**Hand-over after the visit to the mobile network operator**

They are extending their radio sites and need a plug-in 48 V rectifier module. It turns single-phase mains into 48 V DC for the radios and their batteries. Several sit side by side in our power shelf. Expect 50,000 a year. It's a mid-priced product: tenders are close, but every failure costs a site visit.

**What they need**
- At least 3 kW continuous in rooms up to 40 °C. Full power from 200 V mains; reduced power down to 100 V; no harm at 270 V.
- At most 200 W of heat per module. Racks stand against walls, so cool air comes from the front and leaves at the back.
- Live swap from the front by one person, without tools or disturbing neighbours. It locks itself when pushed home. Release takes under 15 N; the grip takes a 100 N pull.
- Under 4 kg, and at most 320 mm deep overall, ready for service.
- Earth connects at least 2 mm before mains.
- A 12 mm test finger reaches no mains or moving part.
- On, protection and fault visible from the aisle, plus a model colour that we can choose late in production.
- Parts that wear out are changed at the depot without opening the case.

**Our shelf, which stays as it is** (seen from the front, from the bay's centre)
- Bay 84 × 126 mm clear, 86 mm pitch, front opening 133.35 mm high (3U), its middle 1 mm below the bay's.
- Lock slot in the floor, 30 mm right, 5 to 15 mm behind the front edge.
- Two guide holes for 5 mm pins, 9 mm right, 104 mm apart in height.
- Mains socket 26.9 mm left: three flat-lying blades, 6 mm wide and 1.5 mm thick, one above another at 10 mm pitch.
- DC and signal socket 31.9 mm right: takes a 1.6 mm board edge, 2 × 31 ways at 2.54 mm, 3 A a way.
- The socket carrier can be set fore and aft.

We have machining, moulding, board assembly, presswork, die casting and cable making, with outside platers, extruders, spring makers and catalogue suppliers.

## Design

## What 3 kW asks of an 84 mm bay

I rate the module at 3500 W, so 500 W is left over for recharging batteries, and I design for 45 °C air.

- **Output:** 3500 / 48 = 73 A.
- **Mains:** with 180 W of loss (an estimate), 3680 W / 200 V = 18.4 A. The mains path is sized for 22.5 A, which at 100 V still allows 2250 VA.
- **Air:** 180 W / (1.11 kg/m³ × 1005 J/kgK × 15 K) = 10.8 l/s.
- **Handling:** a 100 N pull on the grip.

The case is 83 × 125 mm, which leaves 0.5 mm a side in the bay. The front is 85.3 × 132 mm, for the 86 mm pitch and the 3U opening.

## Layout: the case is the air duct

| Choice | Taken | Rejected, and why |
| --- | --- | --- |
| Boards | Two, face to face along the side walls | One board: 224 + 122 = 346 mm long at the same height, over the 320 mm limit |
| Fan | One 80 mm fan behind the front | At the rear, an 80 mm frame in an 81 mm wide case must cover the DC socket. Two 40 mm fans have half the frame area |
| Lock | Sprung pawl, lifted by the handle | A hook on the handle holds only while the handle is shut |

The inside width adds up: 5 mm behind the mains board, 1.6 board, 65 between the boards, 1.6 board and 7.8 behind it make 81 mm. The 60 mm capacitors and 50 mm transformer fit in the 65.

The fan can give 33 l/s in free air. The grille has about 32 cm² open. The rear grid has 154 vents of 5 × 5 mm, or 38.5 cm². At 10.8 l/s the air passes both at about 3 m/s.

## Power path and heat

A boost stage must stay above the mains peak: 270 V × 1.414 = 382 V. I take a 400 V link with three 680 µF, 450 V capacitors. The transformer's 22 : 3 turns bring 400 V to 54.5 V, within reach of a 48 V battery's charging voltage.

Eight transistors at 8 W sit back to back on the mains heat sink. Four at 5 W sit on the output sink, whose fins stand in the lane behind it. That is 84 W on the two sinks. I estimate them at 90 °C in 45 °C air.

Left alone, an unplugged module would keep up to 382 V on its live tips and 400 V on its link. Five 120 kΩ, 3 W resistors on the mains board drain both to 60 V. The sums take the parts at the top of their tolerance:

- **Mains:** two resistors lie across live and neutral, and I hold the filter's capacitors there to 3.3 µF. One resistor alone takes 126 kΩ × 3.63 µF × ln(382 / 60) = 0.85 s, both take 0.42 s. The plug then still has about 250 mm to travel before it leaves the bay.
- **Link:** three resistors lie across the bulk capacitors and take 42 kΩ × 2450 µF × ln(400 / 60) = 195 s, or 293 s if one has failed. A label on the handle says to wait 5 minutes before opening.
- **Heat:** 3 × 400² / 120 000 + 2 × 200² / 120 000 = 4.7 W, counted in the 180 W.

The transformer is soldered to the mains board only. Three foil straps screw to the output board, so the boards can be parted.

## Connecting live, in the right order

The guide pins reach furthest back and meet first. They stand 9 mm off centre, so an upside-down module can't go home. The earth blade's tip stands 3 mm beyond those of live and neutral. The card edge's contact fingers, set back from its rim, follow, with the enable finger last, so conversion starts only when the power contacts are made.

- **Mains blades:** 6 × 1.5 = 9 mm², so 22.5 A is 2.5 A/mm².
- **DC fingers:** 26 for each pole, so 73 / 26 = 2.8 A each. Ten ways remain for signals.
- **Earth:** a nut on a clinched M4 stud clamps the earth blade's arm to a sleeve on the chassis, metal on metal.

Once 0.15 mm of play is taken up, plugging force on the output board goes into two ears of the rear grid, which spare its tall pillars.

## One handle for release, unlocking and pulling

1. Pushed in, the pawl's ramp rides over the shelf's edge and the tooth drops 2.8 mm below the case.
2. A press on the shut handle frees a push-push catch. A torsion spring tips the handle out by 30°. The module is still locked.
3. The hand swings it on. A heel on the handle lifts the pawl; the tooth is flush at about 60°. At 70° two toes meet ledges in the bezel, and the tooth is 0.6 mm inside the floor's outer face, less the play at the pins.

The tooth's locking face is an arc about the pawl's pin, so a load on it doesn't hold the pawl down.

The handle's bar spans 66 mm between leg centres. A 100 N pull gives 100 × 66 / 4 = 1650 N·mm. At 70° it acts 20° off the bar's height. The section has about 57 mm³ in height and 13 mm³ in thickness, so the stress is 1650 × (cos 20° / 57 + sin 20° / 13), about 70 MPa, or half of what glass-filled PBT bears. The pull also turns the handle against its ledges with about 100 N each. The right ledge is narrowed by the heel's slot: 100 N × 3 mm / (9.4 × 2.5² / 6) = 31 MPa in PC-ABS.

## Materials and processes at 50,000 a year

| Pieces | Material | Process | What it asks of the shape |
| --- | --- | --- | --- |
| Chassis, cover, rear grid | Galvanised steel, 1 mm | Progressive die | One bend radius; tapped collars for M3 |
| Bezel | PC-ABS V0 | Moulding, side cores | 2 mm walls, 1° draft |
| Handle, mains plug shroud | PBT-GF30 V0 | Moulding; side cores for the handle | Handle cored from behind |
| Cap; lens | ABS V0; clear PC V0 | Moulding | Straight pull |
| Pawl | S355, 2.5 mm, zinc plated | Stamping | Rounded corners, pin play |
| Blades | Copper, silver plated | Blanking; earth arm bent | Tapered tips, solder tails |
| Heat sinks | 6063-T6 | Extruding, sawing, drilling, tapping | Thick spine for threads |
| Springs | Stainless 304 | Coiling | Seated or hooked ends |
| Liners; thermal pads | PC film; filled silicone, 0.5 mm | Steel-rule die | Simple outlines and round holes |
| Boards | FR4, 1.6 mm | Etching, placing, soldering | Room round screws |

Bought in: fan, catch, transistors, magnetics, capacitors, drain resistors, output fuse, printed label, pins, inserts, clinched hardware and screws.

## Assembly: the case first, then the front

1. Clinch the standoffs and earth stud into the chassis and stick in its liner.
2. Build both boards with their sinks. Screw in the mains board, then the pillars, then the output board.
3. Slide on the rear grid with its guide pins, and screw sleeves through its ears to the rear pillars.
4. Close the cover, with its own liner.
5. Build the front separately: cap, lens, lamp board, catch, pawl, labelled handle and fan. Plug in its lead and fix it with three screws.

The lead has a loop under the fan, so the front can be drawn off and unplugged.

## Check against the brief

| Target | Verdict |
| --- | --- |
| 3 kW at 40 °C | To be tested; designed for 3500 W at 45 °C |
| Mains 100 to 270 V, full power from 200 V | Current met, 18.4 A on a 22.5 A path. Steady 270 V met: its 382 V peak is below the 400 V link and the 450 V capacitors. Surges and low mains to be tested |
| Heat under 200 W | To be tested; estimate 180 W |
| Air front to back | Met in layout; flow to be tested |
| Live swap, no tools, self-locking | Met in layout. Live plugging is open: a mains fuse and an inrush limiter for the 2040 µF link aren't in the model yet and must be added before the test |
| Release under 15 N | Met for the press: 6 N + 10 N·mm / 19.4 mm = 6.5 N level with the catch, 9.6 N at the bar's lower edge. Not shown for the swing that lifts the pawl: its spring's pull must be set and the hand's force worked out |
| 100 N pull | To be tested; the bezel's ledges are the weak place |
| Under 4 kg | To be weighed; estimate 3.5 kg |
| 320 mm deep | Met: 287 mm, cap to guide pins, handle shut |
| Earth 2 mm ahead | Met: 3 mm |
| 12 mm finger | Met at the grille (gaps 4.1 mm) and the vents (5 mm). To be tested at the unplugged mains plug: its mouth is 10.8 mm, but the live tips stand only 3.5 mm inside, so a fingertip may touch them and they must have discharged: two resistors drain them to 60 V in 0.42 s. The bulk capacitors, which lie open when the front is off, are drained within the 5 minutes marked on the handle |
| Lamps and colour | Met: three lamps behind one lens; a coloured cap that snaps in from the front, so it can go in last |
| Wear parts without opening the case | Met for the fan: three front screws, four fan screws. Missed for the bulk capacitors, which age and are soldered inside. Before release, a type must be chosen whose rated life, at its ripple current and heat, outlasts the module's years of service, so that none needs changing |
| Shelf interfaces | Met for bay, pitch, opening, pins and both sockets. To be tested at the lock slot: the tooth clears its front edge by only 0.2 mm. The tolerances from the bezel's back to the tooth must be added up first, and the tooth moved back if they take more |
| Mid price | Not costed |

The model's bulk capacitors are not yet of a type chosen for rated life.

Still open:
- Behind the swung handle there is only about 8.5 mm to the sill. A 12 mm finger doesn't fit fully; fingertips hook in, and the grip has to be tried by hand. Unless they hold 100 N, the sill must go back by at least 3.5 mm.
- The DC fingers run close to their 3 A limit. The output must be held to 73 A at any battery voltage, and the sharing between fingers measured; if one passes 3 A, the rating must come down towards 3 kW, or 2.4 A each.
- There is one fan, so its failure stops full power. The operator must be asked whether the other modules can carry the load until the swap.

design.py (build123d, millimetres) builds the pieces and their assembly, and ends with product, the parts list, where each made piece names the folder of its shop programs. Its other words: bodies: what moves as one, the first standing still; joins: how the copies of a body hold; joints: a tree, each at 0 in the pose drawn; holds_by: the pair that keeps a setting, or hand, or load; stops: copies that meet at the end of a range; followers: pushed along until they touch; springs: their two ends; cables: drawn only; order: each copy with the way it comes from, and how far; show: about six seconds of the product at work; stands: false if it is held, hung or bolted down; mounted: what a wall, door or bench holds; part_of: the larger machine; yearly: how many are made in a year; spec: the ratings, loads, sizes and flows of such a product; tools: tool points with their payload. Part 1 of 2:

FILE: design.py
"""Plug-in telecom rectifier module, 48 V, 3500 W."""
from math import cos, dist, radians, sin

from build123d import *


DRAFT, RIB_DRAFT, WALL, PLAY = 1, 0.6, 2, 0.25
SIDES = (-1, 1)
UP, DOWN = ((Align.CENTER, Align.CENTER, end) for end in (Align.MIN, Align.MAX))


def polar(r, angle, about=(0, 0)):
    return about[0] + r * cos(radians(angle)), about[1] + r * sin(radians(angle))


# Case
SHEET, BEND_R, EDGE_BREAK = 1, 1, 0.2
CASE_W, CASE_H, CASE_Z, CASE_END = 83, 125, 67, 275
CASE_TOP, CASE_BOTTOM, CASE_IN = CASE_Z + CASE_H / 2, CASE_Z - CASE_H / 2, CASE_W / 2 - SHEET
FLANGE_X, COVER_X, TONGUE_Y = -21.5, -39.5, 6
SEAM_X, SEAM_YS, TOP_SCREW_Y = -27, (60, 200), 10.5
SIDE_SCREW_Y, SIDE_SCREW_Z = 20, 12.5
M3, M3_CLEAR, M4, M4_CLEAR, SINK_D, SINK_CONE, COLLAR_H = 3, 3.5, 4, 4.3, 6, 120, 1
GRID_W, GRID_H, GRID_LIP, GRID_PLAY, EAR_W, EAR_GAP = 80.4, 117, 15, 0.1, 11.5, 97
GRID_OUT = CASE_H - 2 * (SHEET + GRID_PLAY)
GRID_SCREW_XS, GRID_SCREW_Y = (-12, 14), CASE_END - 7.5
VENT, VENT_PITCH, VENT_COUNT = 5, 6.2, (12, 18)
GUIDE_D, GUIDE_L, GUIDE_HEAD, GUIDES = 5, 12, 0.5, [(9, side * 52) for side in SIDES]  # guide pins, off centre as a key

# Bezel
BEZEL_W, BEZEL_H, BEZEL_D, BEZEL_R = 85.3, 132, 15, 1.6  # fits a 3U opening
CHEEK_Y, SKIN_Y, PANEL_W = 0.5, 2.3, 78
BAND_TOP, BAND_Y, GROOVE = 41.3, -0.2, 1
GRILLE_W, GRILLE_H, GRILLE_Z, GRILLE_D, GRILLE_R, GRILLE_FLARE = 70, 80.5, 86.5, 5.5, 3.5, 1.8
SLATS, SLAT_PITCH, SLAT_W, SLAT_Y = 11, 6.1, 2, 0.2
RING_D, RING_Y, DISH_D, SPOKE_L, SPOKE_ROOT, SPOKE_TIP, SPOKE_BLEND = 30.6, -0.8, 25.5, 36.3, 6.4, 2.3, 7
RECESS_H, RECESS_D = 29, 9.5
FLOOR_BACK, INSIDE_R = RECESS_D + WALL, WALL / 2  # the radius of inside corners
SILL_W, SILL_H, SILL_FACE, SILL_SLOPE = 53.4, 15.5, 9.5, 3.5
DIMPLE_Z = 23.5
TAB_W, TAB_H, TAB_END, INSERT_D, INSERT_L = 4.6, 9, 25, 4, 4  # tabs with threaded inserts

# Cap, lens and lamps
CAP_D, CAP_RIM_Y, CAP_SEAT_Y, CAP_DOME, LEG_T, BARB = 22, -0.7, 0.9, 0.8, 0.9, 0.5
LEG_W, LEG_LEAN, GATE_W, GATE_H, GATE_SUNK = 5.6, 4, 3, 0.7, 0.6  # the legs taper, and the gate lies in a pocket of the rim
CAP_BORE, LEDGE_T, BARB_Y = CAP_D + 0.3, 1.5, GRILLE_D + 0.2
LENS_W, LENS_H, LENS_Z, LENS_FLANGE, LAMP_XS = 47.2, 5.8, 38.4, 1.2, (-16, 0, 16)
LAMP_W, LAMP_H, LAMP_Y, LAMP_SCREW_X, LAMP_HOLE = 66, 11, 8, 29, 2.4  # lamp board
LAMP_PLUG, FAN_PLUG = (11, 3), (-11, 3)  # on its back, so that the fan is changed from the front

# Handle, drawn shut: its spring tips it out by OPEN, and the hand swings it on to SWING
OPEN, SWING, OVERTRAVEL = 30, 70, 4
PIVOT_Y, PIVOT_Z, PIN_D, PIN_L, PIN_PLAY, PIN_BORE = 4, 3.8, 2.5, 20, 0.2, 2.45
KNUCKLE_R = PIVOT_Y - CHEEK_Y
HANDLE_W, HANDLE_TOP, HANDLE_BACK, BAR_Z, LEG_X, HOLLOW_Z = 77.2, 26.6, 4.8, 17, 27.3, 8.6
LABEL_W, LABEL_H, LABEL_Z, LIP_W, LIP_H = 34, 5.8, 21.6, 12, 0.6
PEG_X, PEG_Z, PEG_H, PEG_W, PEG_END, HEAD_W, HEAD_L = -26.8, 23.2, 2.4, 2, 11.1, 3.6, 2
BRACES, BRACE_PITCH, BRACE_L, BRACE_T = 7, 7, 9.4, 1.2  # ribs in the bar
HEEL_X, HEEL_T, HEEL_L, HEEL_RISE, HEEL_R, HEEL_ROOT = 30.25, 2.5, 9.3, 5, 1.4, 2.5  # the heel lifts the pawl
TOE_L, TOE_UP, LEDGE_Y, LEDGE_H = 4, KNUCKLE_R + PLAY, 5.6, 2.5  # at SWING a toe on each knuckle meets a ledge
COIL_X, COIL_R, COIL_WIRE, COIL_TURNS, COIL_PITCH, COIL_POCKET = -32, 1.9, 0.5, 7, 0.55, 5  # torsion spring on the left pin
COIL_LEG, COIL_LEAN = 7, 45  # one leg lies in the handle, the other leans on the recess' floor
COIL_WRAP = 360 * COIL_TURNS + 90 - OPEN + COIL_LEAN
COIL_W, COIL_LIP = COIL_PITCH * COIL_WRAP / 360, PIVOT_Y - 0.6
COIL_TAIL = (RECESS_D - PIVOT_Y - (COIL_R + COIL_WIRE / 2) * sin(radians(COIL_LEAN))) / cos(radians(COIL_LEAN))

# Push-push catch
CATCH_W, CATCH_H, CATCH_Y, CATCH_Z, CATCH_BODY, CATCH_END = 10, 7.4, 6.4, 23.5, (8, 6.6), 24
SLIDER_W, SLIDER_H, SLIDER_L, JAW_L, JAW_T, JAW_H, JAW_SPREAD = 5.8, 4.6, 9, 4.4, 0.9, 3.6, 15
JAW_X = (SLIDER_W - JAW_T) / 2

# Shelf lock, about its pin: it is sprung out through the floor, and its ramp rides over the shelf's edge
PAWL_Y, PAWL_Z, PAWL_T, PAWL_R, PAWL_BACK, PAWL_LIFT, PAWL_PIN_L = 42, 10, 2.5, 4, 4.5, 11, 14
LUG_T, LUG_RIB, SLOT_W, SLOT_END, ROOF_Z, ARM_FRONT = 2.4, 1.4, HEEL_T + 2 * PLAY, 33, 20, -2.5
PAWL_PIN_X = HEEL_X - SLOT_W / 2 - LUG_T  # the pin lies between the inner lug's rib and the cover
TOOTH_R, TOOTH_MID, TOOTH_ARC, TOOTH_LOW, NOSE_SLOPE = 22.5, 15, 5, -8.3, 26  # the tooth's face is an arc about the pin, so it lifts under load
SPRING_Y, SPRING_L, SPRING_UP, SPRING_D, SPRING_WIRE, TANG = 17, 20, 16, 6.5, 0.7, 2
HOOK, EYE_Y, EYE_D = SPRING_Y + SPRING_L - PAWL_Y, SPRING_Y - 0.4, 1.6
ON_HEEL = polar(HEEL_R, 90 + NOSE_SLOPE, polar(HEEL_L, OPEN + HEEL_RISE, (PIVOT_Y - PAWL_Y, PIVOT_Z - PAWL_Z)))
NOSE, TOOTH = polar(-6.1, NOSE_SLOPE, ON_HEEL), polar(-TOOTH_R / cos(radians(TOOTH_ARC)), TOOTH_MID)
TOOTH_TIP = polar((TOOTH[1] - TOOTH_LOW) / cos(radians(TOOTH_MID + TOOTH_ARC)), TOOTH_MID + TOOTH_ARC - 90, TOOTH)
PAWL = [(NOSE[0], NOSE[1] + 3, 1.5), (*NOSE, 0.6), (*polar(2.2, NOSE_SLOPE, ON_HEEL), 2), (*polar(3.4, 90 + TOOTH_MID - TOOTH_ARC, TOOTH), 1.3), (*TOOTH, TOOTH_R), (*TOOTH_TIP, 0.6),
        (-19, TOOTH_LOW, 1.5), (-9.5, -PAWL_R, 4), (PAWL_R, -PAWL_R, 3.5), (PAWL_R, SPRING_UP + TANG, 2), (ARM_FRONT, SPRING_UP + TANG, 0.5), (ARM_FRONT, SPRING_UP + 0.5, 0.6),
        (HOOK, SPRING_UP + 0.5, 0.6), (HOOK, SPRING_UP + TANG, 0.5), (HOOK - 3, SPRING_UP + TANG, 1.5), (HOOK - 3, SPRING_UP - TANG, 1.5), (ARM_FRONT, SPRING_UP - TANG, 0.6),
        (ARM_FRONT, PAWL_BACK, 2), (-30, PAWL_BACK, 3)]

# Fan, 80 mm with holes 71.5 apart
FAN_S, FAN_T, FAN_P, FAN_HOLE, FAN_FLANGE, FAN_BORE, FAN_HUB, FAN_BLADES, FAN_ARM = 80, 25, 71.5, 4.3, 4, 76.4, 35, 7, 3
FAN_Y, FAN_Z, BOSS_D, BOSS_FRONT, BOSS_PILOT, BAFFLE_Z, BAFFLE_T = 16.5, 86, 7.4, 6.8, 2.8, 45.3, 1.8
FAN_SCREWS = [(a * FAN_P / 2, FAN_Z + b * FAN_P / 2) for a in SIDES for b in SIDES]

# Boards, in their own coordinates: x runs to the rear, the parts stand on +z
BOARD_T, BOARD_Y, BOARD_L, BOARD_W, BOARD_HOLE = 1.6, 45, 227, 116, 3.2
STANDOFF_D, STANDOFF_L, PILLAR_L, PILLAR_THREAD, PILLAR_DEPTH, NUT_AF, NUT_T, WASHER_T, FILM = 4.2, 6, 65, 6, 8, 5.5, 2.4, 1, 0.5
MAINS_START, OUTPUT_START, CARD_END = 3, 105, 235.5
FINGER_PITCH, FINGER_WAYS, TONGUE_W = 2.54, 31, 80.9  # for a card-edge socket of 2 x 31 ways, 1.6 thick, with a slot of 81.28
FRONT_MOUNTS = [(8, 5), (7, 74), (7, 111), (40, 35), (72, 35), (98, 62)]
PILLARS = [(111, 5), (141, 111), (221, 5), (221, 111)]
STANDOFFS, OUTPUT_MOUNTS = FRONT_MOUNTS + PILLARS, [(x, BOARD_W - y) for x, y in PILLARS]
MAINS_LINK, OUTPUT_LINK, FRONT_PLUG, PLUG_H = (220.5, 97), (221, 17), (112, 74), 5.7
MAINS = Location(Plane((STANDOFF_L - CASE_W / 2, BOARD_Y, CASE_Z - BOARD_W / 2), (0, 1, 0), (1, 0, 0)))
OUTPUT = MAINS * Location((0, BOARD_W, PILLAR_L + 2 * BOARD_T), (180, 0, 0))
ON_MAINS, ON_OUTPUT = MAINS * Pos(0, 0, BOARD_T), OUTPUT * Pos(0, 0, BOARD_T)
SLEEVE_D, SLEEVE_L, EAR_HOLE, EAR_MOUNTS = 5, 3, 5.3, OUTPUT_MOUNTS[2:]  # the grid's ears take the plugging force, and float along two sleeves
EAR_X = OUTPUT.position.X + (SLEEVE_L - SHEET) / 2
GRID_LIP_XS = (-20, EAR_X - BEND_R)

# Heat sinks for TO-247 transistors: back to back under the mains sink's fins, on the back of the output sink
SPINE, FIN_T, FIN_PITCH, FOOT_IN, FOOT_DEPTH = 6, 1, 3.7, 4, 7
FET_PITCH, FET_W, FET_T, FET_H, FET_FOOT, FET_HOLE_Z, FET_TAB = 18, 16, 5, 21, 4, 18.8, 2.4
FET_XS, FET_ROW = [(k - 1.5) * FET_PITCH for k in range(4)], SPINE / 2 + FILM + FET_TAB
PAD_L, PAD_H, PAD_FOOT = len(FET_XS) * FET_PITCH, 24, 2
MAINS_SINK, MAINS_SINK_L, MAINS_REACH, MAINS_FINS = (51, 91), 80, 21, [PILLAR_L - FIN_T / 2 - k * FIN_PITCH for k in range(11)]
OUTPUT_SINK, OUTPUT_SINK_L, OUTPUT_REACH, OUTPUT_PITCH = (181, 33), PAD_L, 30, 4.4  # its fins stand in the lane behind the mains sink
OUTPUT_FINS = [FET_HOLE_Z + side * (2.8 + k * OUTPUT_PITCH) for side in SIDES for k in range(4)]
BRACE_AT, BRACE_W = (MAINS_SINK[0] + MAINS_SINK_L / 2 - FOOT_IN, BOARD_W - MAINS_SINK[1]), 16  # a bare arm of the output board holds the mains sink's top

# Soldered parts: lead diameter, the leads' places, and where each copy stands (x, y, turn)
LEAD_OUT, LEAD_PLAY, SPIGOT_D, SPIGOT_L, FLANGE_D, FLANGE_T, TERMINAL_BORE = 1.5, 0.3, 8, 2, 11, 2, 5.2
STRAP_W, STRAP_T, STRAP_X, STRAP_TOP = 12, 1.5, 18, PILLAR_L - FLANGE_T  # the secondary ends in three flexible straps of copper foil, with clinched nuts
STRAP_NUTS = [(10.5, 15 * k) for k in (1, 0, -1)]
LEADS = {"Transistor": (1.3, [(-5.45, 0), (0, 0), (5.45, 0)]), "Boost choke": (2, [(0, -11), (0, 11)]),
         "Filter choke": (2, [(11, -7), (11, 7), (-11, -7), (-11, 7)]), "Bulk capacitor": (1.7, [(0, 5), (0, -5)]),
         "Resonant choke": (2, [(-11, 6), (11, -6)]), "Transformer": (2, [(8, 20), (-12, 20)]), "Output choke": (4.5, [(0, 6), (0, -6)]),
         "Output fuse": (4.5, [(-10, 0), (10, 0)]), "Terminal": (SPIGOT_D, [(0, 0)]), "Drain resistor": (0.9, [(-11, 0), (11, 0)])}
MAINS_PARTS = {"Boost choke": [(24, 54, 0), (70, 54, 0)], "Filter choke": [(179, 22, 90), (143, 22, 90)], "Bulk capacitor": [(24 + 32 * k, 20, 0) for k in range(3)],
               "Resonant choke": [(119, 101, 0)], "Transformer": [(125, 63, 0)],
               "Drain resistor": [(27, 75, 0), (53, 75, 0), (79, 75, 0), (188, 48, 0), (188, 58, 0)]}  # three across the bulk capacitors, two across live and neutral
OUTPUT_PARTS = {"Output choke": [(199, 100, 90)], "Output fuse": [(205, 55, 0)],
                "Terminal": [(tx + x, BOARD_W - ty - y, 0) for tx, ty, _ in MAINS_PARTS["Transformer"] for x, y in STRAP_NUTS]}

# Going in, the guide pins meet first, then earth, the mains blades and the card edge; its enable finger is last
INLET, SHROUD_L, SHROUD_W, SHROUD_H, SHROUD_BASE, SHROUD_WALL = (220, 58), 18.5, 34, 14, 4, 1.6
SHROUD_RIB, SHROUD_RIB_L = 2, CASE_END - SHEET - BOARD_Y - INLET[0] - 0.3
BLADE_T, BLADE_H, BLADE_PITCH, BLADE_L, EARTH_L, TAIL_XS, TAIL_W, TAIL_HOLE = 1.5, 6, 10, 15, 18, (-6.75, -1.25), 2.3, 3
# A nut on a clinched stud clamps the earth blade's arm to a plain standoff that passes through the board
EARTH_STUD_L, EARTH_POST_D, EARTH_POST_L, EARTH_NUT_AF, EARTH_NUT_T, EARTH_REACH, EARTH_HOLE = 30, 7, 21, 7, 3.2, 22, 7.6
EARTH, EARTH_UP, EARTH_END = (INLET[0] + sum(TAIL_XS) / 2, INLET[1] + EARTH_REACH), SHEET + EARTH_POST_L - STANDOFF_L - BOARD_T, EARTH_REACH + 4.5
WINDOWS = [((ON_MAINS * Pos(0, 0, SHROUD_H / 2)).position.X, 0, SHROUD_H + 1, SHROUD_W + 1), ((OUTPUT * Pos(0, 0, BOARD_T / 2)).position.X, 0, 11, 88)]
VENTS = [(p.position.X, p.position.Y, VENT, VENT) for p in GridLocations(VENT_PITCH, VENT_PITCH, *VENT_COUNT).local_locations
         if all(abs(p.position.X - x) > (w + VENT) / 2 + SHEET or abs(p.position.Y - z) > (h + VENT) / 2 + SHEET for x, z, w, h in WINDOWS + [(*at, 8, 8) for at in GUIDES])]


def square(x, y, w, h, *r):
    """A rectangle's corners, with their radius if it has one."""
    return [(x + a * w / 2, y + b * h / 2, *r) for a, b in ((-1, -1), (1, -1), (1, 1), (-1, 1))]


def facing(y, x=0, z=0, way=-1):
    """An upright sketch plane at depth y that looks to the front (way -1) or to the rear."""
    return Plane((x, y, z), (-way, 0, 0), (0, way, 0))


def block(x, z, w, h, y0, y1, r=0, taper=DRAFT, mode=Mode.ADD):
    """A moulded block or pocket that narrows from y0 to y1."""
    with BuildSketch(facing(y0, x, z, 1 if y1 > y0 else -1)) as section:
        RectangleRounded(w, h, r) if r else Rectangle(w, h)
    return extrude(section.sketch, abs(y1 - y0), taper=taper, mode=mode)


def post(x, z, d, y0, y1, taper=RIB_DRAFT, mode=Mode.ADD):
    """A moulded boss or hole that narrows from y0 to y1."""
    with BuildSketch(facing(y0, x, z, 1 if y1 > y0 else -1)) as section:
        Circle(d / 2)
    return extrude(section.sketch, abs(y1 - y0), taper=taper, mode=mode)


def outline(corners, plane=Plane.XY):
    """A face through corners (x, y) or (x, y, radius)."""
    with BuildSketch(plane) as face:
        Polygon(*[c[:2] for c in corners], align=None)
        for r in sorted({c[2] for c in corners if len(c) == 3}):
            fillet([v for v in face.vertices() if any(dist(c[:2], (v.X, v.Y)) < 0.001 for c in corners if c[2:] == (r,))], r)
    return face.sketch


def across(x):
    return Plane.YZ.offset(x)


def channel(width, depth, plane):
    """The section of a sheet bent to a U: its back lies on the x axis, its legs point to +y."""
    with BuildSketch(plane) as section:
        for inset, mode in ((0, Mode.ADD), (SHEET, Mode.SUBTRACT)):
            half, r = width / 2 - inset, BEND_R + SHEET - inset
            add(outline([(-half, inset, r), (half, inset, r), (half, depth), (-half, depth)]), mode=mode)
    return section.sketch


def break_edges(sheet, back):
    """Round a channel's rear rim and its outside: the back, which looks this way, the two bends and the legs."""
    faces = sheet.faces()
    skin = [faces.sort_by(Axis((0, 0, 0), back))[-1], *faces.filter_by(GeomType.CYLINDER).sort_by(SortBy.AREA)[-2:], faces.sort_by(Axis.Z)[0], faces.sort_by(Axis.Z)[-1]]
    rims = [e for face in skin for e in face.edges()]
    chamfer({e for e in rims if rims.count(e) == 1} | set(faces.sort_by(Axis.Y)[-1].edges()), EDGE_BREAK)


def collars(places):
    """Extruded holes, tapped M3, rising from the sheet's inner face."""
    with Locations(*places):
        Cylinder((M3 + SHEET) / 2, COLLAR_H, align=UP)
        Cylinder(M3 / 2, 2 * (SHEET + COLLAR_H), mode=Mode.SUBTRACT)


def countersinks(places, depth=SHEET):
    with Locations(*places):
        CounterSinkHole(M3_CLEAR / 2, SINK_D / 2, depth + 0.1, SINK_CONE)


def on_roof(x, y, side, inset=0):
    """A place on the outside of the roof (side 1) or the floor, with z pointing outward."""
    return Location((x, y, CASE_Z + side * (CASE_H / 2 - inset)), (90 - 90 * side, 0, 0))


def on_side(side, x=CASE_W / 2):
    return Location((side * x, SIDE_SCREW_Y, SIDE_SCREW_Z), (0, 90 * side, 0))


FLIP = Rot(180, 0, 0)
LAMPS, COIL = Location(facing(LAMP_Y + BOARD_T, 0, LENS_Z)), Pos(COIL_X, PIVOT_Y, PIVOT_Z)
TOP_SCREW = Pos(SEAM_X, TOP_SCREW_Y, BEZEL_H - 0.1)
SEAM_SCREWS = [(SEAM_X, y, side) for side in SIDES for y in SEAM_YS]
GRID_SCREWS = [(x, GRID_SCREW_Y, side) for side in SIDES for x in GRID_SCREW_XS]

def make_bezel():
    cut, floor_z = Mode.SUBTRACT, RECESS_H + WALL
    with BuildPart() as room:
        block(0, BEZEL_H / 2, BEZEL_W - 2 * WALL, BEZEL_H - 2 * WALL, BEZEL_D, SKIN_Y)
        block(0, 0, 2 * BEZEL_W, 2 * floor_z, SKIN_Y, FLOOR_BACK, mode=cut)
        block(0, BAFFLE_Z, BEZEL_W, BAFFLE_T, SKIN_Y, BEZEL_D, taper=RIB_DRAFT, mode=cut)  # keeps the fan's air from coming back under it
        shoulder = room.edges().filter_by_position(Axis.Y, FLOOR_BACK - 0.1, FLOOR_BACK + 0.1).sort_by(Axis.Z)[-1]
        fillet(shoulder, WALL)
        fillet([e for e in room.edges() if e.center().Y < BEZEL_D - 0.1 and not (e.length > PANEL_W and RECESS_D - 1 < e.center().Y and e.center().Z > RECESS_H - 1)], INSIDE_R)
        block(0, GRILLE_Z, GRILLE_W + 2 * WALL, GRILLE_H + 2 * WALL, SKIN_Y, GRILLE_D, r=GRILLE_R + WALL, mode=cut)
    with BuildPart() as sill_room:
        block(0, SILL_H / 2, SILL_W - 2 * WALL, SILL_H - 2 * WALL, FLOOR_BACK + 1, CHEEK_Y + WALL + 1)
        slope = [(0, SILL_FACE - 4.8), (SILL_SLOPE + 2.8, SILL_H), (0, SILL_H)]
        extrude(outline(slope, Plane.YZ), SILL_W / 2, both=True, mode=cut)
        fillet(sill_room.edges() - sill_room.edges().group_by(Axis.Y)[-1], INSIDE_R)
    with BuildPart() as recess:  # for the handle, round the sill
        x0, x1 = SILL_W / 2, PANEL_W / 2 + 0.1
        arch = [(-x1, -2), (-x0, -2), (-x0, SILL_H), (x0, SILL_H), (x0, -2), (x1, -2), (x1, RECESS_H), (-x1, RECESS_H)]
        extrude(outline(arch, facing(0, way=1)), RECESS_D, taper=DRAFT)
        fillet(recess.edges().group_by(Axis.Y)[-1], INSIDE_R)
    with BuildPart() as hub:
        with BuildSketch(facing(GRILLE_D, 0, GRILLE_Z)) as star:
            Circle(RING_D / 2)
            Polygon((SPOKE_L, SPOKE_TIP / 2), (0, SPOKE_ROOT / 2), (-SPOKE_L, SPOKE_TIP / 2), (-SPOKE_L, -SPOKE_TIP / 2), (0, -SPOKE_ROOT / 2), (SPOKE_L, -SPOKE_TIP / 2))
            fillet([v for v in star.vertices() if abs(v.X) < RING_D / 2 and abs(v.Y) > 1], SPOKE_BLEND)
        extrude(amount=GRILLE_D - RING_Y, taper=DRAFT)
        fillet(hub.edges().group_by(Axis.Y)[0], 0.4)
    with BuildPart() as bezel:
        block(0, BEZEL_H / 2, BEZEL_W, BEZEL_H, BEZEL_D, CHEEK_Y, r=BEZEL_R)
        fillet(bezel.edges().group_by(Axis.Y)[0], 0.8)
        with BuildSketch(Plane.YZ):  # the lower edge is rounded about the handle's pin
            Rectangle(2 * PIVOT_Y, 2 * PIVOT_Z)
            with Locations((PIVOT_Y, PIVOT_Z)):
                Circle(KNUCKLE_R + 0.05, mode=cut)
        extrude(amount=BEZEL_W, both=True, mode=cut)
        panel = (BAND_TOP + GROOVE, BEZEL_H - 0.5)
        block(0, sum(panel) / 2, PANEL_W, panel[1] - panel[0], 1, 0, taper=0)
        block(0, (RECESS_H + BAND_TOP) / 2, PANEL_W, BAND_TOP - RECESS_H, 1, BAND_Y, taper=0)
        for hollow in (room, sill_room, recess):
            add(hollow.part, mode=cut)
        extrude(outline([(CHEEK_Y, SILL_FACE), (CHEEK_Y + SILL_SLOPE, SILL_H + 0.5), (CHEEK_Y, SILL_H + 0.5)], Plane.YZ), LEG_X, both=True, mode=cut)
        post(0, DIMPLE_Z, 2.6, RECESS_D, RECESS_D + 0.4, 20, cut)
        post(0, DIMPLE_Z, 1.2, RECESS_D + 0.4, RECESS_D)
        # the fan's bosses, and the baffle's lip
        for x, z in FAN_SCREWS:
            post(x, z, BOSS_D, SKIN_Y, FAN_Y)
        block(0, BAFFLE_Z, 2 * (CASE_IN - PLAY), BAFFLE_T - 0.3, BEZEL_D, FAN_Y - 0.2, taper=RIB_DRAFT)
        for side in SIDES:
            block(side * FAN_P / 2, BAFFLE_Z + BAFFLE_T, 4, 3, SKIN_Y, BEZEL_D, taper=RIB_DRAFT)
        # grille
        block(0, GRILLE_Z, GRILLE_W, GRILLE_H, 0, BOSS_FRONT, r=GRILLE_R, mode=cut)
        fillet([e for e in bezel.edges() if abs(e.center().Y) < 0.01 and abs(e.center().X) < GRILLE_W / 2 + 1 and abs(e.center().Z - GRILLE_Z) < GRILLE_H / 2 + 1], GRILLE_FLARE)
        slat = [(-SLAT_W / 2, GRILLE_D), (-SLAT_W / 2 + 0.15, SLAT_Y, 0.7), (SLAT_W / 2 - 0.15, SLAT_Y, 0.7), (SLAT_W / 2, GRILLE_D)]
        with BuildSketch(Plane.XY.offset(GRILLE_Z)):
            with GridLocations(SLAT_PITCH, 0, SLATS, 1):
                add(outline(slat))
        extrude(amount=GRILLE_H / 2 + GRILLE_FLARE - 0.3, both=True)
        add(hub.part)
        post(0, GRILLE_Z, DISH_D, RING_Y, RING_Y + 1.2, 54, cut)
        post(0, GRILLE_Z, CAP_BORE, RING_Y, GRILLE_D, 0, cut)
        with BuildSketch(facing(CAP_SEAT_Y + LEDGE_T, 0, GRILLE_Z)):  # the cap's seat, open at its legs
            Circle(CAP_BORE / 2)
            Circle(CAP_BORE / 2 - LEDGE_T, mode=cut)
            Rectangle(7, RING_D, mode=cut)
        extrude(amount=LEDGE_T)
        block(0, LENS_Z, LENS_W, LENS_H, BAND_Y, SKIN_Y, taper=0, mode=cut)
        block(PEG_X, CATCH_Z, CATCH_BODY[0] + 0.2, CATCH_BODY[1] + 0.2, RECESS_D, FLOOR_BACK, taper=0, mode=cut)
        for x, z in FAN_SCREWS:
            post(x, z, BOSS_PILOT, FAN_Y, BOSS_FRONT + 1, mode=cut)
        # a channel for the pawl, whose roof stops it both ways, and the eye of its spring
        low, high = PAWL_Z - PAWL_R, ROOF_Z + WALL
        for side in SIDES:
            block(HEEL_X + side * (SLOT_W + LUG_T) / 2, (low + high) / 2, LUG_T, high - low, FLOOR_BACK, PAWL_Y + PAWL_R, taper=RIB_DRAFT)
        block(HEEL_X, ROOF_Z + WALL / 2, SLOT_W + LUG_T, WALL, FLOOR_BACK, PAWL_Y + ARM_FRONT, taper=RIB_DRAFT)
        block(PAWL_PIN_X, PAWL_Z, 2 * LUG_RIB, 3.6, FLOOR_BACK, PAWL_Y + PIN_D, taper=RIB_DRAFT)
        block(HEEL_X, PAWL_Z + SPRING_UP, 1.6, 4.4, FLOOR_BACK, SPRING_Y + 2, r=0.5)
        with Locations(Location((HEEL_X, EYE_Y, PAWL_Z + SPRING_UP), (0, 90, 0))):
            Cylinder(EYE_D / 2, SPRING_D, mode=cut)
        with Locations(Location((PAWL_PIN_X, PAWL_Y, PAWL_Z), (0, 90, 0))):
            Cylinder(PIN_BORE / 2, PAWL_PIN_L, align=UP, mode=cut)
        for side in SIDES:
            block(side * (RING_D / 2 + 0.3), GRILLE_Z, 5, 2.6, GRILLE_D, RING_Y + WALL, r=1.2, mode=cut)
            post(side * LAMP_SCREW_X, LENS_Z, 4.8, SKIN_Y, LAMP_Y)
            post(side * LAMP_SCREW_X, LENS_Z, 1.8, LAMP_Y, SKIN_Y + 0.2, mode=cut)
            block(side * (x0 + x1) / 2, PIVOT_Z + TOE_UP + LEDGE_H / 2, x1 - x0 + 1, LEDGE_H, RECESS_D, LEDGE_Y, taper=RIB_DRAFT)
            block(side * (CASE_IN - TAB_W / 2), SIDE_SCREW_Z, TAB_W, TAB_H, FLOOR_BACK, TAB_END, taper=RIB_DRAFT)
            block(side * CASE_IN, SIDE_SCREW_Z, 2, TAB_H, FLOOR_BACK, BEZEL_D, taper=RIB_DRAFT)
            with Locations(on_side(side, CASE_IN)):
                Hole(INSERT_D / 2, TAB_W)
            with Locations(Location((side * BEZEL_W / 2, PIVOT_Y, PIVOT_Z), (0, 90 * side, 0))):
                Hole(PIN_BORE / 2, PIN_L + 1)
        for y0, y1, taper in ((RECESS_D, LEDGE_Y, -RIB_DRAFT), (RECESS_D, FLOOR_BACK, 0)):  # slot for heel and pawl
            block(HEEL_X, (WALL + ROOF_Z) / 2, SLOT_W, ROOF_Z - WALL, y0, y1, taper=taper, mode=cut)
        block(SEAM_X, CASE_TOP, 9, 2 * SHEET, GRILLE_D, BEZEL_D, taper=RIB_DRAFT)  # pad on the chassis' tongue
        block(SEAM_X, CASE_TOP, 9, 2 * SHEET, SKIN_Y, GRILLE_D, taper=0)
        countersinks([TOP_SCREW * Pos(0, 0, 0.05)], 4)
    return bezel.part


def leg_wedge(mode=Mode.ADD):
    """The cap's legs lie between its leaning sides."""
    with BuildSketch(Plane.XY.offset(CAP_SEAT_Y)) as root:
        Rectangle(LEG_W, RING_D)
    return extrude(root.sketch, 2 * GRILLE_D, taper=LEG_LEAN, mode=mode)


def gate_pocket(mode=Mode.ADD):
    """Sunk into the cap's rim from behind, and open outward."""
    with BuildSketch(Plane((CAP_D / 2 - GATE_SUNK, 0, CAP_SEAT_Y), (1, 0, 0), (0, 0, -1))) as mouth:
        Rectangle(RING_D, GATE_W, align=(Align.MIN, Align.CENTER))
    return extrude(mouth.sketch, GATE_H, taper=LEG_LEAN, mode=mode)


def make_cap():
    """About its axis z, which points into the bezel."""
    r = CAP_D / 2
    with BuildPart() as cap:
        with BuildSketch(Plane.XZ) as dome:
            with BuildLine():
                Polyline((0, CAP_RIM_Y - CAP_DOME), (0, CAP_SEAT_Y), (r, CAP_SEAT_Y), (r, CAP_RIM_Y))
                TangentArc((0, CAP_RIM_Y - CAP_DOME), (r, CAP_RIM_Y), tangent=(1, 0))
            make_face()
            fillet(dome.vertices().sort_by_distance((r, CAP_RIM_Y, 0))[0], 0.5)
        revolve(axis=Axis.Z)
        leg = [(r - LEG_T - 0.1, CAP_SEAT_Y), (r, CAP_SEAT_Y), (r + 0.05, BARB_Y), (r + BARB, BARB_Y), (r + BARB, BARB_Y + 0.4), (r - 0.3, BARB_Y + 2), (r - LEG_T, BARB_Y + 2)]
        with BuildPart():
            revolve(outline(leg, Plane.XZ), Axis.Z)
            leg_wedge(Mode.INTERSECT)
        gate_pocket(Mode.SUBTRACT)
    return cap.part


def make_lens():
    back = SKIN_Y + LENS_FLANGE
    with BuildPart() as lens:
        block(0, 0, LENS_W - 0.3, LENS_H - 0.3, SKIN_Y, BAND_Y + 0.1, r=0.3)
        block(0, 0, LENS_W + 3, LENS_H + 2.4, SKIN_Y, back, r=0.5)
        for x in LAMP_XS:  # light pipes
            with BuildSketch(facing(back, x)):
                Rectangle(11, 3)
            with BuildSketch(facing(LAMP_Y - 1.5, x)):
                Rectangle(3, 2.4)
            loft()
        for side in SIDES:  # feet on the lamp board
            post(side * (LENS_W / 2 - 0.3), 0, 2.4, back, LAMP_Y, DRAFT)
    return lens.part


def make_handle():
    """Shut, in the bezel's coordinates."""
    x0, x1, rim = LEG_X, HANDLE_W / 2, 1.8
    arch = lambda inset, low: [(-x1 + inset, low), (-x0 - inset, low), (-x0 - inset, BAR_Z + inset), (x0 + inset, BAR_Z + inset), (x0 + inset, low), (x1 - inset, low), (x1 - inset, HANDLE_TOP - inset), (-x1 + inset, HANDLE_TOP - inset)]
    with BuildPart() as hollow:
        extrude(outline(arch(rim, HOLLOW_Z), facing(HANDLE_BACK)), HANDLE_BACK - CHEEK_Y - WALL)
        fillet(hollow.edges() - hollow.edges().group_by(Axis.Y)[-1], 0.5)
    with BuildPart() as handle:
        extrude(outline(arch(0, -1), facing(PIVOT_Y)), KNUCKLE_R, taper=DRAFT)
        chamfer([e for e in handle.edges().group_by(Axis.Y)[0] if abs(e.center().X) > x1 - 1 or e.center().Z > HANDLE_TOP - 1], 0.8)
        extrude(outline(arch(0, -1), facing(PIVOT_Y, way=1)), KNUCKLE_R + 1, taper=DRAFT)
        with BuildSketch(Plane.YZ):
            with Locations((PIVOT_Y, PIVOT_Z)):
                Circle(KNUCKLE_R)
            add(outline([(CHEEK_Y, PIVOT_Z), (HANDLE_BACK, PIVOT_Z), (HANDLE_BACK, BEZEL_H), (CHEEK_Y, BEZEL_H)]))
        extrude(amount=HANDLE_W, both=True, mode=Mode.INTERSECT)
        add(hollow.part, mode=Mode.SUBTRACT)
        with BuildSketch(facing(HANDLE_BACK, 0, (BAR_Z + HANDLE_TOP) / 2)):
            for k in range(BRACES):
                with Locations(((k - BRACES // 2) * BRACE_PITCH, 0)):
                    Rectangle(BRACE_L, BRACE_T, rotation=45 * (-1) ** k)
        extrude(amount=HANDLE_BACK - CHEEK_Y - WALL)
        block(0, LABEL_Z, LABEL_W, LABEL_H, CHEEK_Y, CHEEK_Y + 0.3, r=1.4, taper=0, mode=Mode.SUBTRACT)
        block(x1 - LIP_W / 2 - 0.2, HANDLE_TOP, LIP_W, 2 * LIP_H, HANDLE_BACK, HANDLE_BACK - 1.6, taper=0)
        block(PEG_X, PEG_Z + 0.3, HEAD_W + 0.4, PEG_H + 1, CHEEK_Y + WALL, HANDLE_BACK, taper=0)
        block(PEG_X, PEG_Z, PEG_W, PEG_H, HANDLE_BACK, PEG_END - HEAD_L, taper=0)
        head = [(PEG_X + side * w / 2, y) for side in SIDES for w, y in [(HEAD_W, PEG_END - HEAD_L), (HEAD_W, PEG_END - 1), (PEG_W, PEG_END)][::side]]
        extrude(outline(head, Plane.XY.offset(PEG_Z)), PEG_H / 2, both=True)
        with BuildPart():
            tip = polar(HEEL_L, HEEL_RISE, (PIVOT_Y, PIVOT_Z))
            with BuildSketch(across(HEEL_X)):
                add(outline([(PIVOT_Y, PIVOT_Z - HEEL_R), polar(HEEL_R, HEEL_RISE - 90, tip), polar(HEEL_R, 88, tip), (PIVOT_Y, PIVOT_Z + HEEL_ROOT)]))
                with Locations(tip):
                    Circle(HEEL_R)
            extrude(amount=HEEL_T, both=True)
            block(HEEL_X, PIVOT_Z, HEEL_T, HEEL_L, PIVOT_Y, BEZEL_D, taper=RIB_DRAFT, mode=Mode.INTERSECT)
        toe = [(0, 0), (KNUCKLE_R - 0.2, -1), (TOE_L, TOE_UP, 0.6), (0, TOE_UP), (-1.2, KNUCKLE_R - 0.3)]
        for side in SIDES:
            extrude(outline(toe, Plane((side * (x0 + x1) / 2, PIVOT_Y, PIVOT_Z), (0, *polar(1, -SWING)), (1, 0, 0))), (x1 - x0) / 2 - 0.1, both=True)
        with BuildSketch(across(COIL_X)):  # the spring's pocket
            with Locations((PIVOT_Y, PIVOT_Z)):
                Circle(COIL_R + COIL_WIRE)
            front, top = PIVOT_Y - COIL_R - COIL_WIRE / 2, PIVOT_Z + COIL_LEG + 1
            add(outline([(front, PIVOT_Z), (COIL_LIP, PIVOT_Z), (COIL_LIP, -1), (RECESS_D, -1), (RECESS_D, top + 0.2), (front, top)]))
        extrude(amount=COIL_POCKET / 2, both=True, mode=Mode.SUBTRACT)
        for side in SIDES:
            with Locations(Location((side * x0, PIVOT_Y, PIVOT_Z), (0, 90 * side, 0))):
                Cone((PIN_D + PIN_PLAY) / 2, (PIN_D + PIN_PLAY) / 2 + 0.11, x1 - x0, align=UP, mode=Mode.SUBTRACT)
    return handle.part


def make_pawl():
    with BuildPart() as pawl:
        extrude(outline(PAWL), PAWL_T, dir=(0, 0, 1))
        Hole((PIN_D + PIN_PLAY) / 2)
    return pawl.part


def make_spring():
    """Its hooks lie inside its ends."""
    return tube(SPRING_D, SPRING_D - 2 * SPRING_WIRE, SPRING_L)


def coil_leg(side):
    """Where a leg leaves the coil, with z along it: the handle's leg (side -1) or the fixed one."""
    lean = COIL_LEAN if side > 0 else 90 + OPEN
    return Plane((side * COIL_W / 2, *polar(side * COIL_R, lean - 90)), z_dir=(0, *polar(1, lean)))


def make_handle_spring():
    """About the pin, as it lies with the handle tipped out."""
    with BuildPart() as spring:
        with BuildSketch(Plane.YZ):
            Circle(COIL_R + COIL_WIRE / 2)
            Circle(COIL_R - COIL_WIRE / 2, mode=Mode.SUBTRACT)
        extrude(amount=(COIL_W + COIL_WIRE) / 2, both=True)
        for side, length in zip(SIDES, (COIL_LEG, COIL_TAIL)):
            with BuildSketch(coil_leg(side)):
                Circle(COIL_WIRE / 2 - 0.01)
            extrude(amount=length)
    return spring.part


def make_chassis():
    with BuildPart() as chassis:
        back = Plane((-CASE_W / 2, BEZEL_D, CASE_Z), (0, 0, 1), (0, 1, 0))
        extrude(channel(CASE_H - 2 * SHEET, FLANGE_X + CASE_W / 2, back), CASE_END - BEZEL_D, dir=(0, 1, 0))
        tongue = [(2 * SEAM_X - FLANGE_X, BEZEL_D), (2 * SEAM_X - FLANGE_X, TONGUE_Y, 1), (FLANGE_X, TONGUE_Y, 1), (FLANGE_X, BEZEL_D)]
        extrude(outline(tongue, Plane.XY.offset(CASE_TOP - SHEET)), SHEET, dir=(0, 0, -1))
        break_edges(chassis, (-1, 0, 0))
        collars([on_roof(*p, 2 * SHEET) * FLIP for p in SEAM_SCREWS + [(SEAM_X, TOP_SCREW_Y, 1)]])
        countersinks([on_side(-1)])
        with Locations(*[MAINS * Pos(*p) for p in STANDOFFS]):
            Hole(STANDOFF_D / 2, STANDOFF_L + 1)
        with Locations(MAINS * Pos(*EARTH)):
            Hole(M4 / 2, STANDOFF_L + 1)
    return chassis.part


def make_cover():
    with BuildPart() as cover:
        back = Plane((CASE_W / 2, BEZEL_D, CASE_Z), (0, 0, -1), (0, 1, 0))
        extrude(channel(CASE_H, CASE_W / 2 - COVER_X, back), CASE_END - BEZEL_D, dir=(0, 1, 0))
        block(HEEL_X, CASE_BOTTOM, SLOT_W + 1, 3 * SHEET, BEZEL_D, SLOT_END, taper=0, mode=Mode.SUBTRACT)  # the pawl's slot
        break_edges(cover, (1, 0, 0))
        countersinks([on_side(1), *[on_roof(*p) for p in SEAM_SCREWS + GRID_SCREWS]])
    return cover.part


def opening(w, h):
    """What a square punch takes from the rear grid."""
    with BuildPart() as hole:
        block(0, CASE_Z, w, h, CASE_END, CASE_END - SHEET, taper=0)
        block(0, CASE_Z, w + 2 * EDGE_BREAK, h + 2 * EDGE_BREAK, CASE_END, CASE_END - EDGE_BREAK, taper=45)
    return hole.part

def make_rear_grid():
    openings = {size: opening(*size) for size in {hole[2:] for hole in WINDOWS + VENTS}}
    with BuildPart() as grid:
        back = Plane((GRID_LIP_XS[0], CASE_END, CASE_Z), (0, 0, 1), (1, 0, 0))
        extrude(channel(GRID_OUT, GRID_LIP, back), GRID_LIP_XS[1] - GRID_LIP_XS[0], dir=(1, 0, 0))
        ears = Plane((EAR_X + SHEET, CASE_END - GRID_LIP, CASE_Z), (0, 0, -1), (0, 1, 0))
        extrude(channel(GRID_OUT, EAR_W, ears), EAR_W, dir=(0, 1, 0))
        block(EAR_X, CASE_Z, 4 * SHEET, EAR_GAP, CASE_END - GRID_LIP, CASE_END, taper=0, mode=Mode.SUBTRACT)
        with Locations(*[OUTPUT * Pos(*p) for p in EAR_MOUNTS]):
            Hole(EAR_HOLE / 2, SLEEVE_L)
        collars([on_roof(*p, 2 * SHEET + GRID_PLAY) * FLIP for p in GRID_SCREWS])
        block(0, CASE_Z, GRID_W, GRID_H, CASE_END - SHEET, CASE_END - EDGE_BREAK, taper=0)
        block(0, CASE_Z, GRID_W, GRID_H, CASE_END - EDGE_BREAK, CASE_END, taper=45)
        for x, z in GUIDES:
            post(x, CASE_Z + z, GUIDE_D, CASE_END, CASE_END - SHEET, 0, Mode.SUBTRACT)
        add([Pos(x, 0, z) * openings[w, h] for x, z, w, h in WINDOWS + VENTS], mode=Mode.SUBTRACT)
    return grid.part


def foot_xs(length):
    return [side * (length / 2 - FOOT_IN) for side in SIDES]


def fet_places(sink, sides):
    """A row on each of these faces of a sink."""
    return [(sink[0] - side * x, sink[1] + side * FET_ROW, 90 + 90 * side) for side in sides for x in FET_XS]


def comb(fins, reach, side):
    """One side of a sink's section, up the right or down the left."""
    half = [(SPINE / 2, 0, 0.4)]
    for z in sorted(fins):
        half += [(SPINE / 2, z - FIN_T / 2, 1), (reach, z - FIN_T / 2, 0.4), (reach, z + FIN_T / 2, 0.4), (SPINE / 2, z + FIN_T / 2, 1)]
    return [(side * y, z, r) for y, z, r in half[:-1]][::side]


MAINS_SECTION = comb(MAINS_FINS, MAINS_REACH, 1) + comb(MAINS_FINS, MAINS_REACH, -1)
OUTPUT_SECTION = [(SPINE / 2, 0, 0.4), (SPINE / 2, max(OUTPUT_FINS) + FIN_T / 2, 0.4)] + comb(OUTPUT_FINS, OUTPUT_REACH, -1)


def make_sink(section, length, bore, *more_taps):
    with BuildPart() as sink:
        extrude(outline(section, Plane.YZ), length / 2, both=True)
        with Locations(*[Location((x, 0, FET_HOLE_Z), (90, 0, 0)) for x in FET_XS]):
            Hole(bore / 2)
        with Locations(*[Pos(x, 0) * FLIP for x in foot_xs(length)], *more_taps):
            Hole(M3 / 2, FOOT_DEPTH)
    return sink.part


def make_mains_heat_sink():
    return make_sink(MAINS_SECTION, MAINS_SINK_L, M3_CLEAR, Pos(BRACE_AT[0] - MAINS_SINK[0], 0, PILLAR_L))


def make_output_heat_sink():
    return make_sink(OUTPUT_SECTION, OUTPUT_SINK_L, M3)


def pierced(corners, holes, thickness):
    with BuildPart() as sheet:
        with BuildSketch():
            add(outline(corners))
            for at, d in holes:
                with Locations(at):
                    Circle(d / 2, mode=Mode.SUBTRACT)
        extrude(amount=thickness)
    return sheet.part


PAD = square(0, PAD_FOOT + PAD_H / 2, PAD_L, PAD_H, 2), [((x, FET_HOLE_Z), BOARD_HOLE) for x in FET_XS]
LINER = square(BOARD_L / 2, BOARD_W / 2, BOARD_L, BOARD_W + 2, 2), [(at, STANDOFF_D + 0.3) for at in STANDOFFS] + [(EARTH, EARTH_HOLE)]


def make_thermal_pad():
    return pierced(*PAD, FILM)


def make_liner():
    return pierced(*LINER, FILM)


def make_shroud():
    """Its mouth points to +y; the middle of its inner end is the origin."""
    with BuildPart() as shroud:
        block(0, 0, SHROUD_W, SHROUD_H, 0, SHROUD_L, r=1.5, taper=RIB_DRAFT)
        block(0, 0, SHROUD_W + 2 * SHROUD_RIB, SHROUD_WALL, 0, SHROUD_RIB_L, taper=RIB_DRAFT)  # ribs that the grid traps
        block(0, 0, SHROUD_W - 2 * SHROUD_WALL, SHROUD_H - 2 * SHROUD_WALL, SHROUD_L, SHROUD_BASE, r=0.6, taper=RIB_DRAFT, mode=Mode.SUBTRACT)
        fillet(shroud.edges().filter_by_position(Axis.Y, SHROUD_BASE - 0.01, SHROUD_BASE + 0.01), 0.5)
        chamfer(shroud.faces().sort_by(Axis.Y)[-1].inner_wires()[0].edges(), 0.7)
        block(0, 0, SHROUD_W - 2 * SHROUD_WALL, SHROUD_H - 2 * SHROUD_WALL, 0, SHROUD_BASE - SHROUD_WALL, r=0.6, mode=Mode.SUBTRACT)
        for k in (-1, 0, 1):
            block(k * BLADE_PITCH, 0, BLADE_T + 2.4, BLADE_H + 2.4, SHROUD_BASE - SHROUD_WALL, 0, r=0.8)
            block(k * BLADE_PITCH, 0, BLADE_T - 0.04, BLADE_H - 0.04, 0, SHROUD_BASE, taper=0, mode=Mode.SUBTRACT)
    return shroud.part


def blade_outline(length, arm=0):
    """Two tails and a tapered tip; an arm rises over the tails to this height."""
    low, high, tip = (SHROUD_H - BLADE_H) / 2, (SHROUD_H + BLADE_H) / 2, -BOARD_T - LEAD_OUT
    a, b, c, d = (x + side * TAIL_W / 2 for x in TAIL_XS for side in SIDES)
    back = [(d, high, 0.3), (d, arm), (a, arm)] if arm else [(a, high, 2)]
    return [(a, tip, 0.8), (b, tip, 0.8), (b, 0, 0.8), (c, 0, 0.8), (c, tip, 0.8), (d, tip, 0.8), (d, low, 0.3),
            (length - 2.5, low, 2), (length, low + 1.5, 1), (length, high - 1.5, 1), (length - 2.5, high, 2), *back]


def make_mains_blade():
    return pierced(blade_outline(BLADE_L), [], BLADE_T)


def make_earth_blade():
    x, root, top, end = sum(TAIL_XS) / 2, EARTH_UP - BLADE_T - 0.5, EARTH_UP + BLADE_T, BLADE_T / 2 - EARTH_END
    with BuildPart() as blade:
        add(pierced(blade_outline(EARTH_L, root), [], BLADE_T))
        arm = [(root, 0), (EARTH_UP, 0, BLADE_T), (EARTH_UP, end), (top, end), (top, BLADE_T, 2 * BLADE_T), (root, BLADE_T)]
        extrude(outline(arm, across(x)), (TAIL_XS[1] - TAIL_XS[0] + TAIL_W) / 2, both=True)
        with Locations(Location((x, top, BLADE_T / 2 - EARTH_REACH), (90, 0, 0))):
            Hole(M4_CLEAR / 2)
    return blade.part


def place(x, y, turn=0):
    return Location((x, y, 0), (0, 0, turn))


def lead_holes(parts):
    return [((place(*p) * Pos(*lead)).position, LEADS[kind][0] + LEAD_PLAY) for kind, places in parts.items() for p in places for lead in LEADS[kind][1]]


MAINS_EDGE = [(MAINS_START, 0), (BOARD_L, 0), (BOARD_L, BOARD_W), (MAINS_START, BOARD_W)]
TONGUE_YS, BRACE_YS = [(BOARD_W + side * TONGUE_W) / 2 for side in SIDES], [BRACE_AT[1] + side * BRACE_W / 2 for side in SIDES]
OUTPUT_EDGE = [(OUTPUT_START, 0), (BOARD_L, 0), (BOARD_L, TONGUE_YS[0], 1), (CARD_END - 1, TONGUE_YS[0]), (CARD_END, TONGUE_YS[0] + 1),
               (CARD_END, TONGUE_YS[1] - 1), (CARD_END - 1, TONGUE_YS[1]), (BOARD_L, TONGUE_YS[1], 1), (BOARD_L, BOARD_W), (OUTPUT_START, BOARD_W),
               (OUTPUT_START, BRACE_YS[1], 3), (BRACE_AT[0] - 5, BRACE_YS[1], 3), (BRACE_AT[0] - 5, BRACE_YS[0], 3), (OUTPUT_START, BRACE_YS[0], 3)]
LAMP_EDGE = square(0, 0, LAMP_W, LAMP_H)
MAINS_FEET = [(MAINS_SINK[0] + x, MAINS_SINK[1]) for x in foot_xs(MAINS_SINK_L)]
OUTPUT_FEET = [(OUTPUT_SINK[0] + x, OUTPUT_SINK[1]) for x in foot_xs(OUTPUT_SINK_L)]
MAINS_FETS, OUTPUT_FETS = fet_places(MAINS_SINK, SIDES), fet_places(OUTPUT_SINK, [1])


def make_mains_board():
    tails = [((INLET[0] + x, INLET[1] + k * BLADE_PITCH), TAIL_HOLE) for x in TAIL_XS for k in (-1, 0, 1)]
    mounts = [(p, BOARD_HOLE) for p in STANDOFFS + MAINS_FEET] + [(EARTH, EARTH_HOLE)]
    return pierced(MAINS_EDGE, mounts + lead_holes({**MAINS_PARTS, "Transistor": MAINS_FETS}) + tails, BOARD_T)


def make_output_board():
    mounts = [(p, BOARD_HOLE) for p in OUTPUT_MOUNTS + OUTPUT_FEET + [BRACE_AT]]
    return pierced(OUTPUT_EDGE, mounts + lead_holes({**OUTPUT_PARTS, "Transistor": OUTPUT_FETS}), BOARD_T)


def make_lamp_board():
    return pierced(LAMP_EDGE, [((side * LAMP_SCREW_X, 0), LAMP_HOLE) for side in SIDES], BOARD_T)


# Bought parts

def leads(kind, top=1):
    d, places = LEADS[kind]
    with Locations(*[(*p, -BOARD_T - LEAD_OUT) for p in places]):
        Cylinder(d / 2, BOARD_T + LEAD_OUT + top, align=UP)


def make_transistor():
    with BuildPart() as transistor:
        block(0, FET_FOOT + FET_H / 2, FET_W, FET_H, FET_TAB, FET_TAB - FET_T, r=0.5, taper=0)
        post(0, FET_HOLE_Z, 3.6, FET_TAB, FET_TAB - FET_T, 0, Mode.SUBTRACT)
        leads("Transistor", FET_FOOT)
    return transistor.part


def make_toroid(kind, d, wide):
    """A wound ring core standing on its base."""
    with BuildPart() as choke:
        Box(d * 0.9, wide, 3, align=UP)
        with BuildSketch(Plane.XY.offset(d / 2 + 1)):
            with Locations((d * 0.31, 0)):
                RectangleRounded(d * 0.38, wide - 1, d * 0.15)
        revolve(axis=Axis((0, 0, d / 2 + 1), (0, 1, 0)))
        leads(kind)
    return choke.part


def make_ferrite(kind, long, wide, high, coil):
    """A PQ core round its winding."""
    with BuildPart() as core:
        Box(wide, long, high, align=UP)
        with Locations((0, 0, high / 2)):
            Box(wide, long * 0.7, high * 0.72, mode=Mode.SUBTRACT)
            Cylinder(coil / 2, high * 0.72)
        Box(coil, long, 2, align=UP)
        leads(kind)
    return core.part


def make_transformer():
    inner, under = STRAP_X - STRAP_T, STRAP_TOP - STRAP_T
    with BuildPart() as transformer:
        add(make_ferrite("Transformer", 50, 32, 50, 44))
        for x, y in STRAP_NUTS:
            end = x - STRAP_W / 2
            strap = [(inner, 25), (STRAP_X, 25), (STRAP_X, STRAP_TOP, 2 * STRAP_T), (end, STRAP_TOP), (end, under), (inner, under, STRAP_T)]
            extrude(outline(strap, facing(y)), STRAP_W / 2, both=True)
            with Locations((x, y, under)):
                Cylinder(M4, 2, align=DOWN)
                Cylinder(M4 / 2, 4, mode=Mode.SUBTRACT)
    return transformer.part


def make_terminal():
    """Its spigot passes through the board, so that the screw clamps only metal."""
    with BuildPart() as terminal:
        Cylinder(FLANGE_D / 2, FLANGE_T, align=UP)
        Cylinder(SPIGOT_D / 2, SPIGOT_L, align=DOWN)
        Hole(TERMINAL_BORE / 2)
    return terminal.part


def make_output_fuse(d=14, long=25):
    with BuildPart() as fuse:
        with Locations((0, 0, d / 2 + 1)):
            Cylinder(d / 2, long, rotation=(0, 90, 0))
        leads("Output fuse", d / 2)
    return fuse.part


def make_drain_resistor(d=5, long=16):
    """It stands clear of the board, as it runs warm."""
    middle = d / 2 + 2
    with BuildPart() as resistor:
        with Locations((0, 0, middle)):
            Cylinder(d / 2, long, rotation=(0, 90, 0))
            Cylinder(0.4, 22, rotation=(0, 90, 0))
        leads("Drain resistor", middle + 0.5)
    return resistor.part


def make_wait_label():
    """In the pocket of the shut handle, in the bezel's coordinates."""
    with BuildPart() as label:
        block(0, LABEL_Z, LABEL_W - 0.4, LABEL_H - 0.4, CHEEK_Y + 0.3, CHEEK_Y + 0.1, r=1.2, taper=0)
    return label.part


def make_bulk_capacitor(d=30, high=60):
    with BuildPart() as can:
        Cylinder(d / 2, high, align=UP)
        fillet(can.edges().filter_by(GeomType.CIRCLE), 1.5)
        leads("Bulk capacitor")
    return can.part


def make_fan_frame():
    """The outlet face lies on z = 0."""
    with BuildPart() as frame:
        with BuildSketch(Plane.XY, Plane.XY.offset(FAN_T - FAN_FLANGE)):
            RectangleRounded(FAN_S, FAN_S, 3.6)
        extrude(amount=FAN_FLANGE)
        Cylinder(FAN_S / 2 - 0.2, FAN_T, align=UP)
        with GridLocations(FAN_P, FAN_P, 2, 2):
            Cylinder(3.5, FAN_T, align=UP)
            Hole(FAN_HOLE / 2)
        Hole(FAN_BORE / 2)
        Cylinder(FAN_HUB / 2, FAN_ARM, align=UP)
        with PolarLocations(0, 2):
            Box(FAN_BORE + 1, 4, FAN_ARM, align=UP)
            Box(4, FAN_BORE + 1, FAN_ARM, align=UP)
    return frame.part
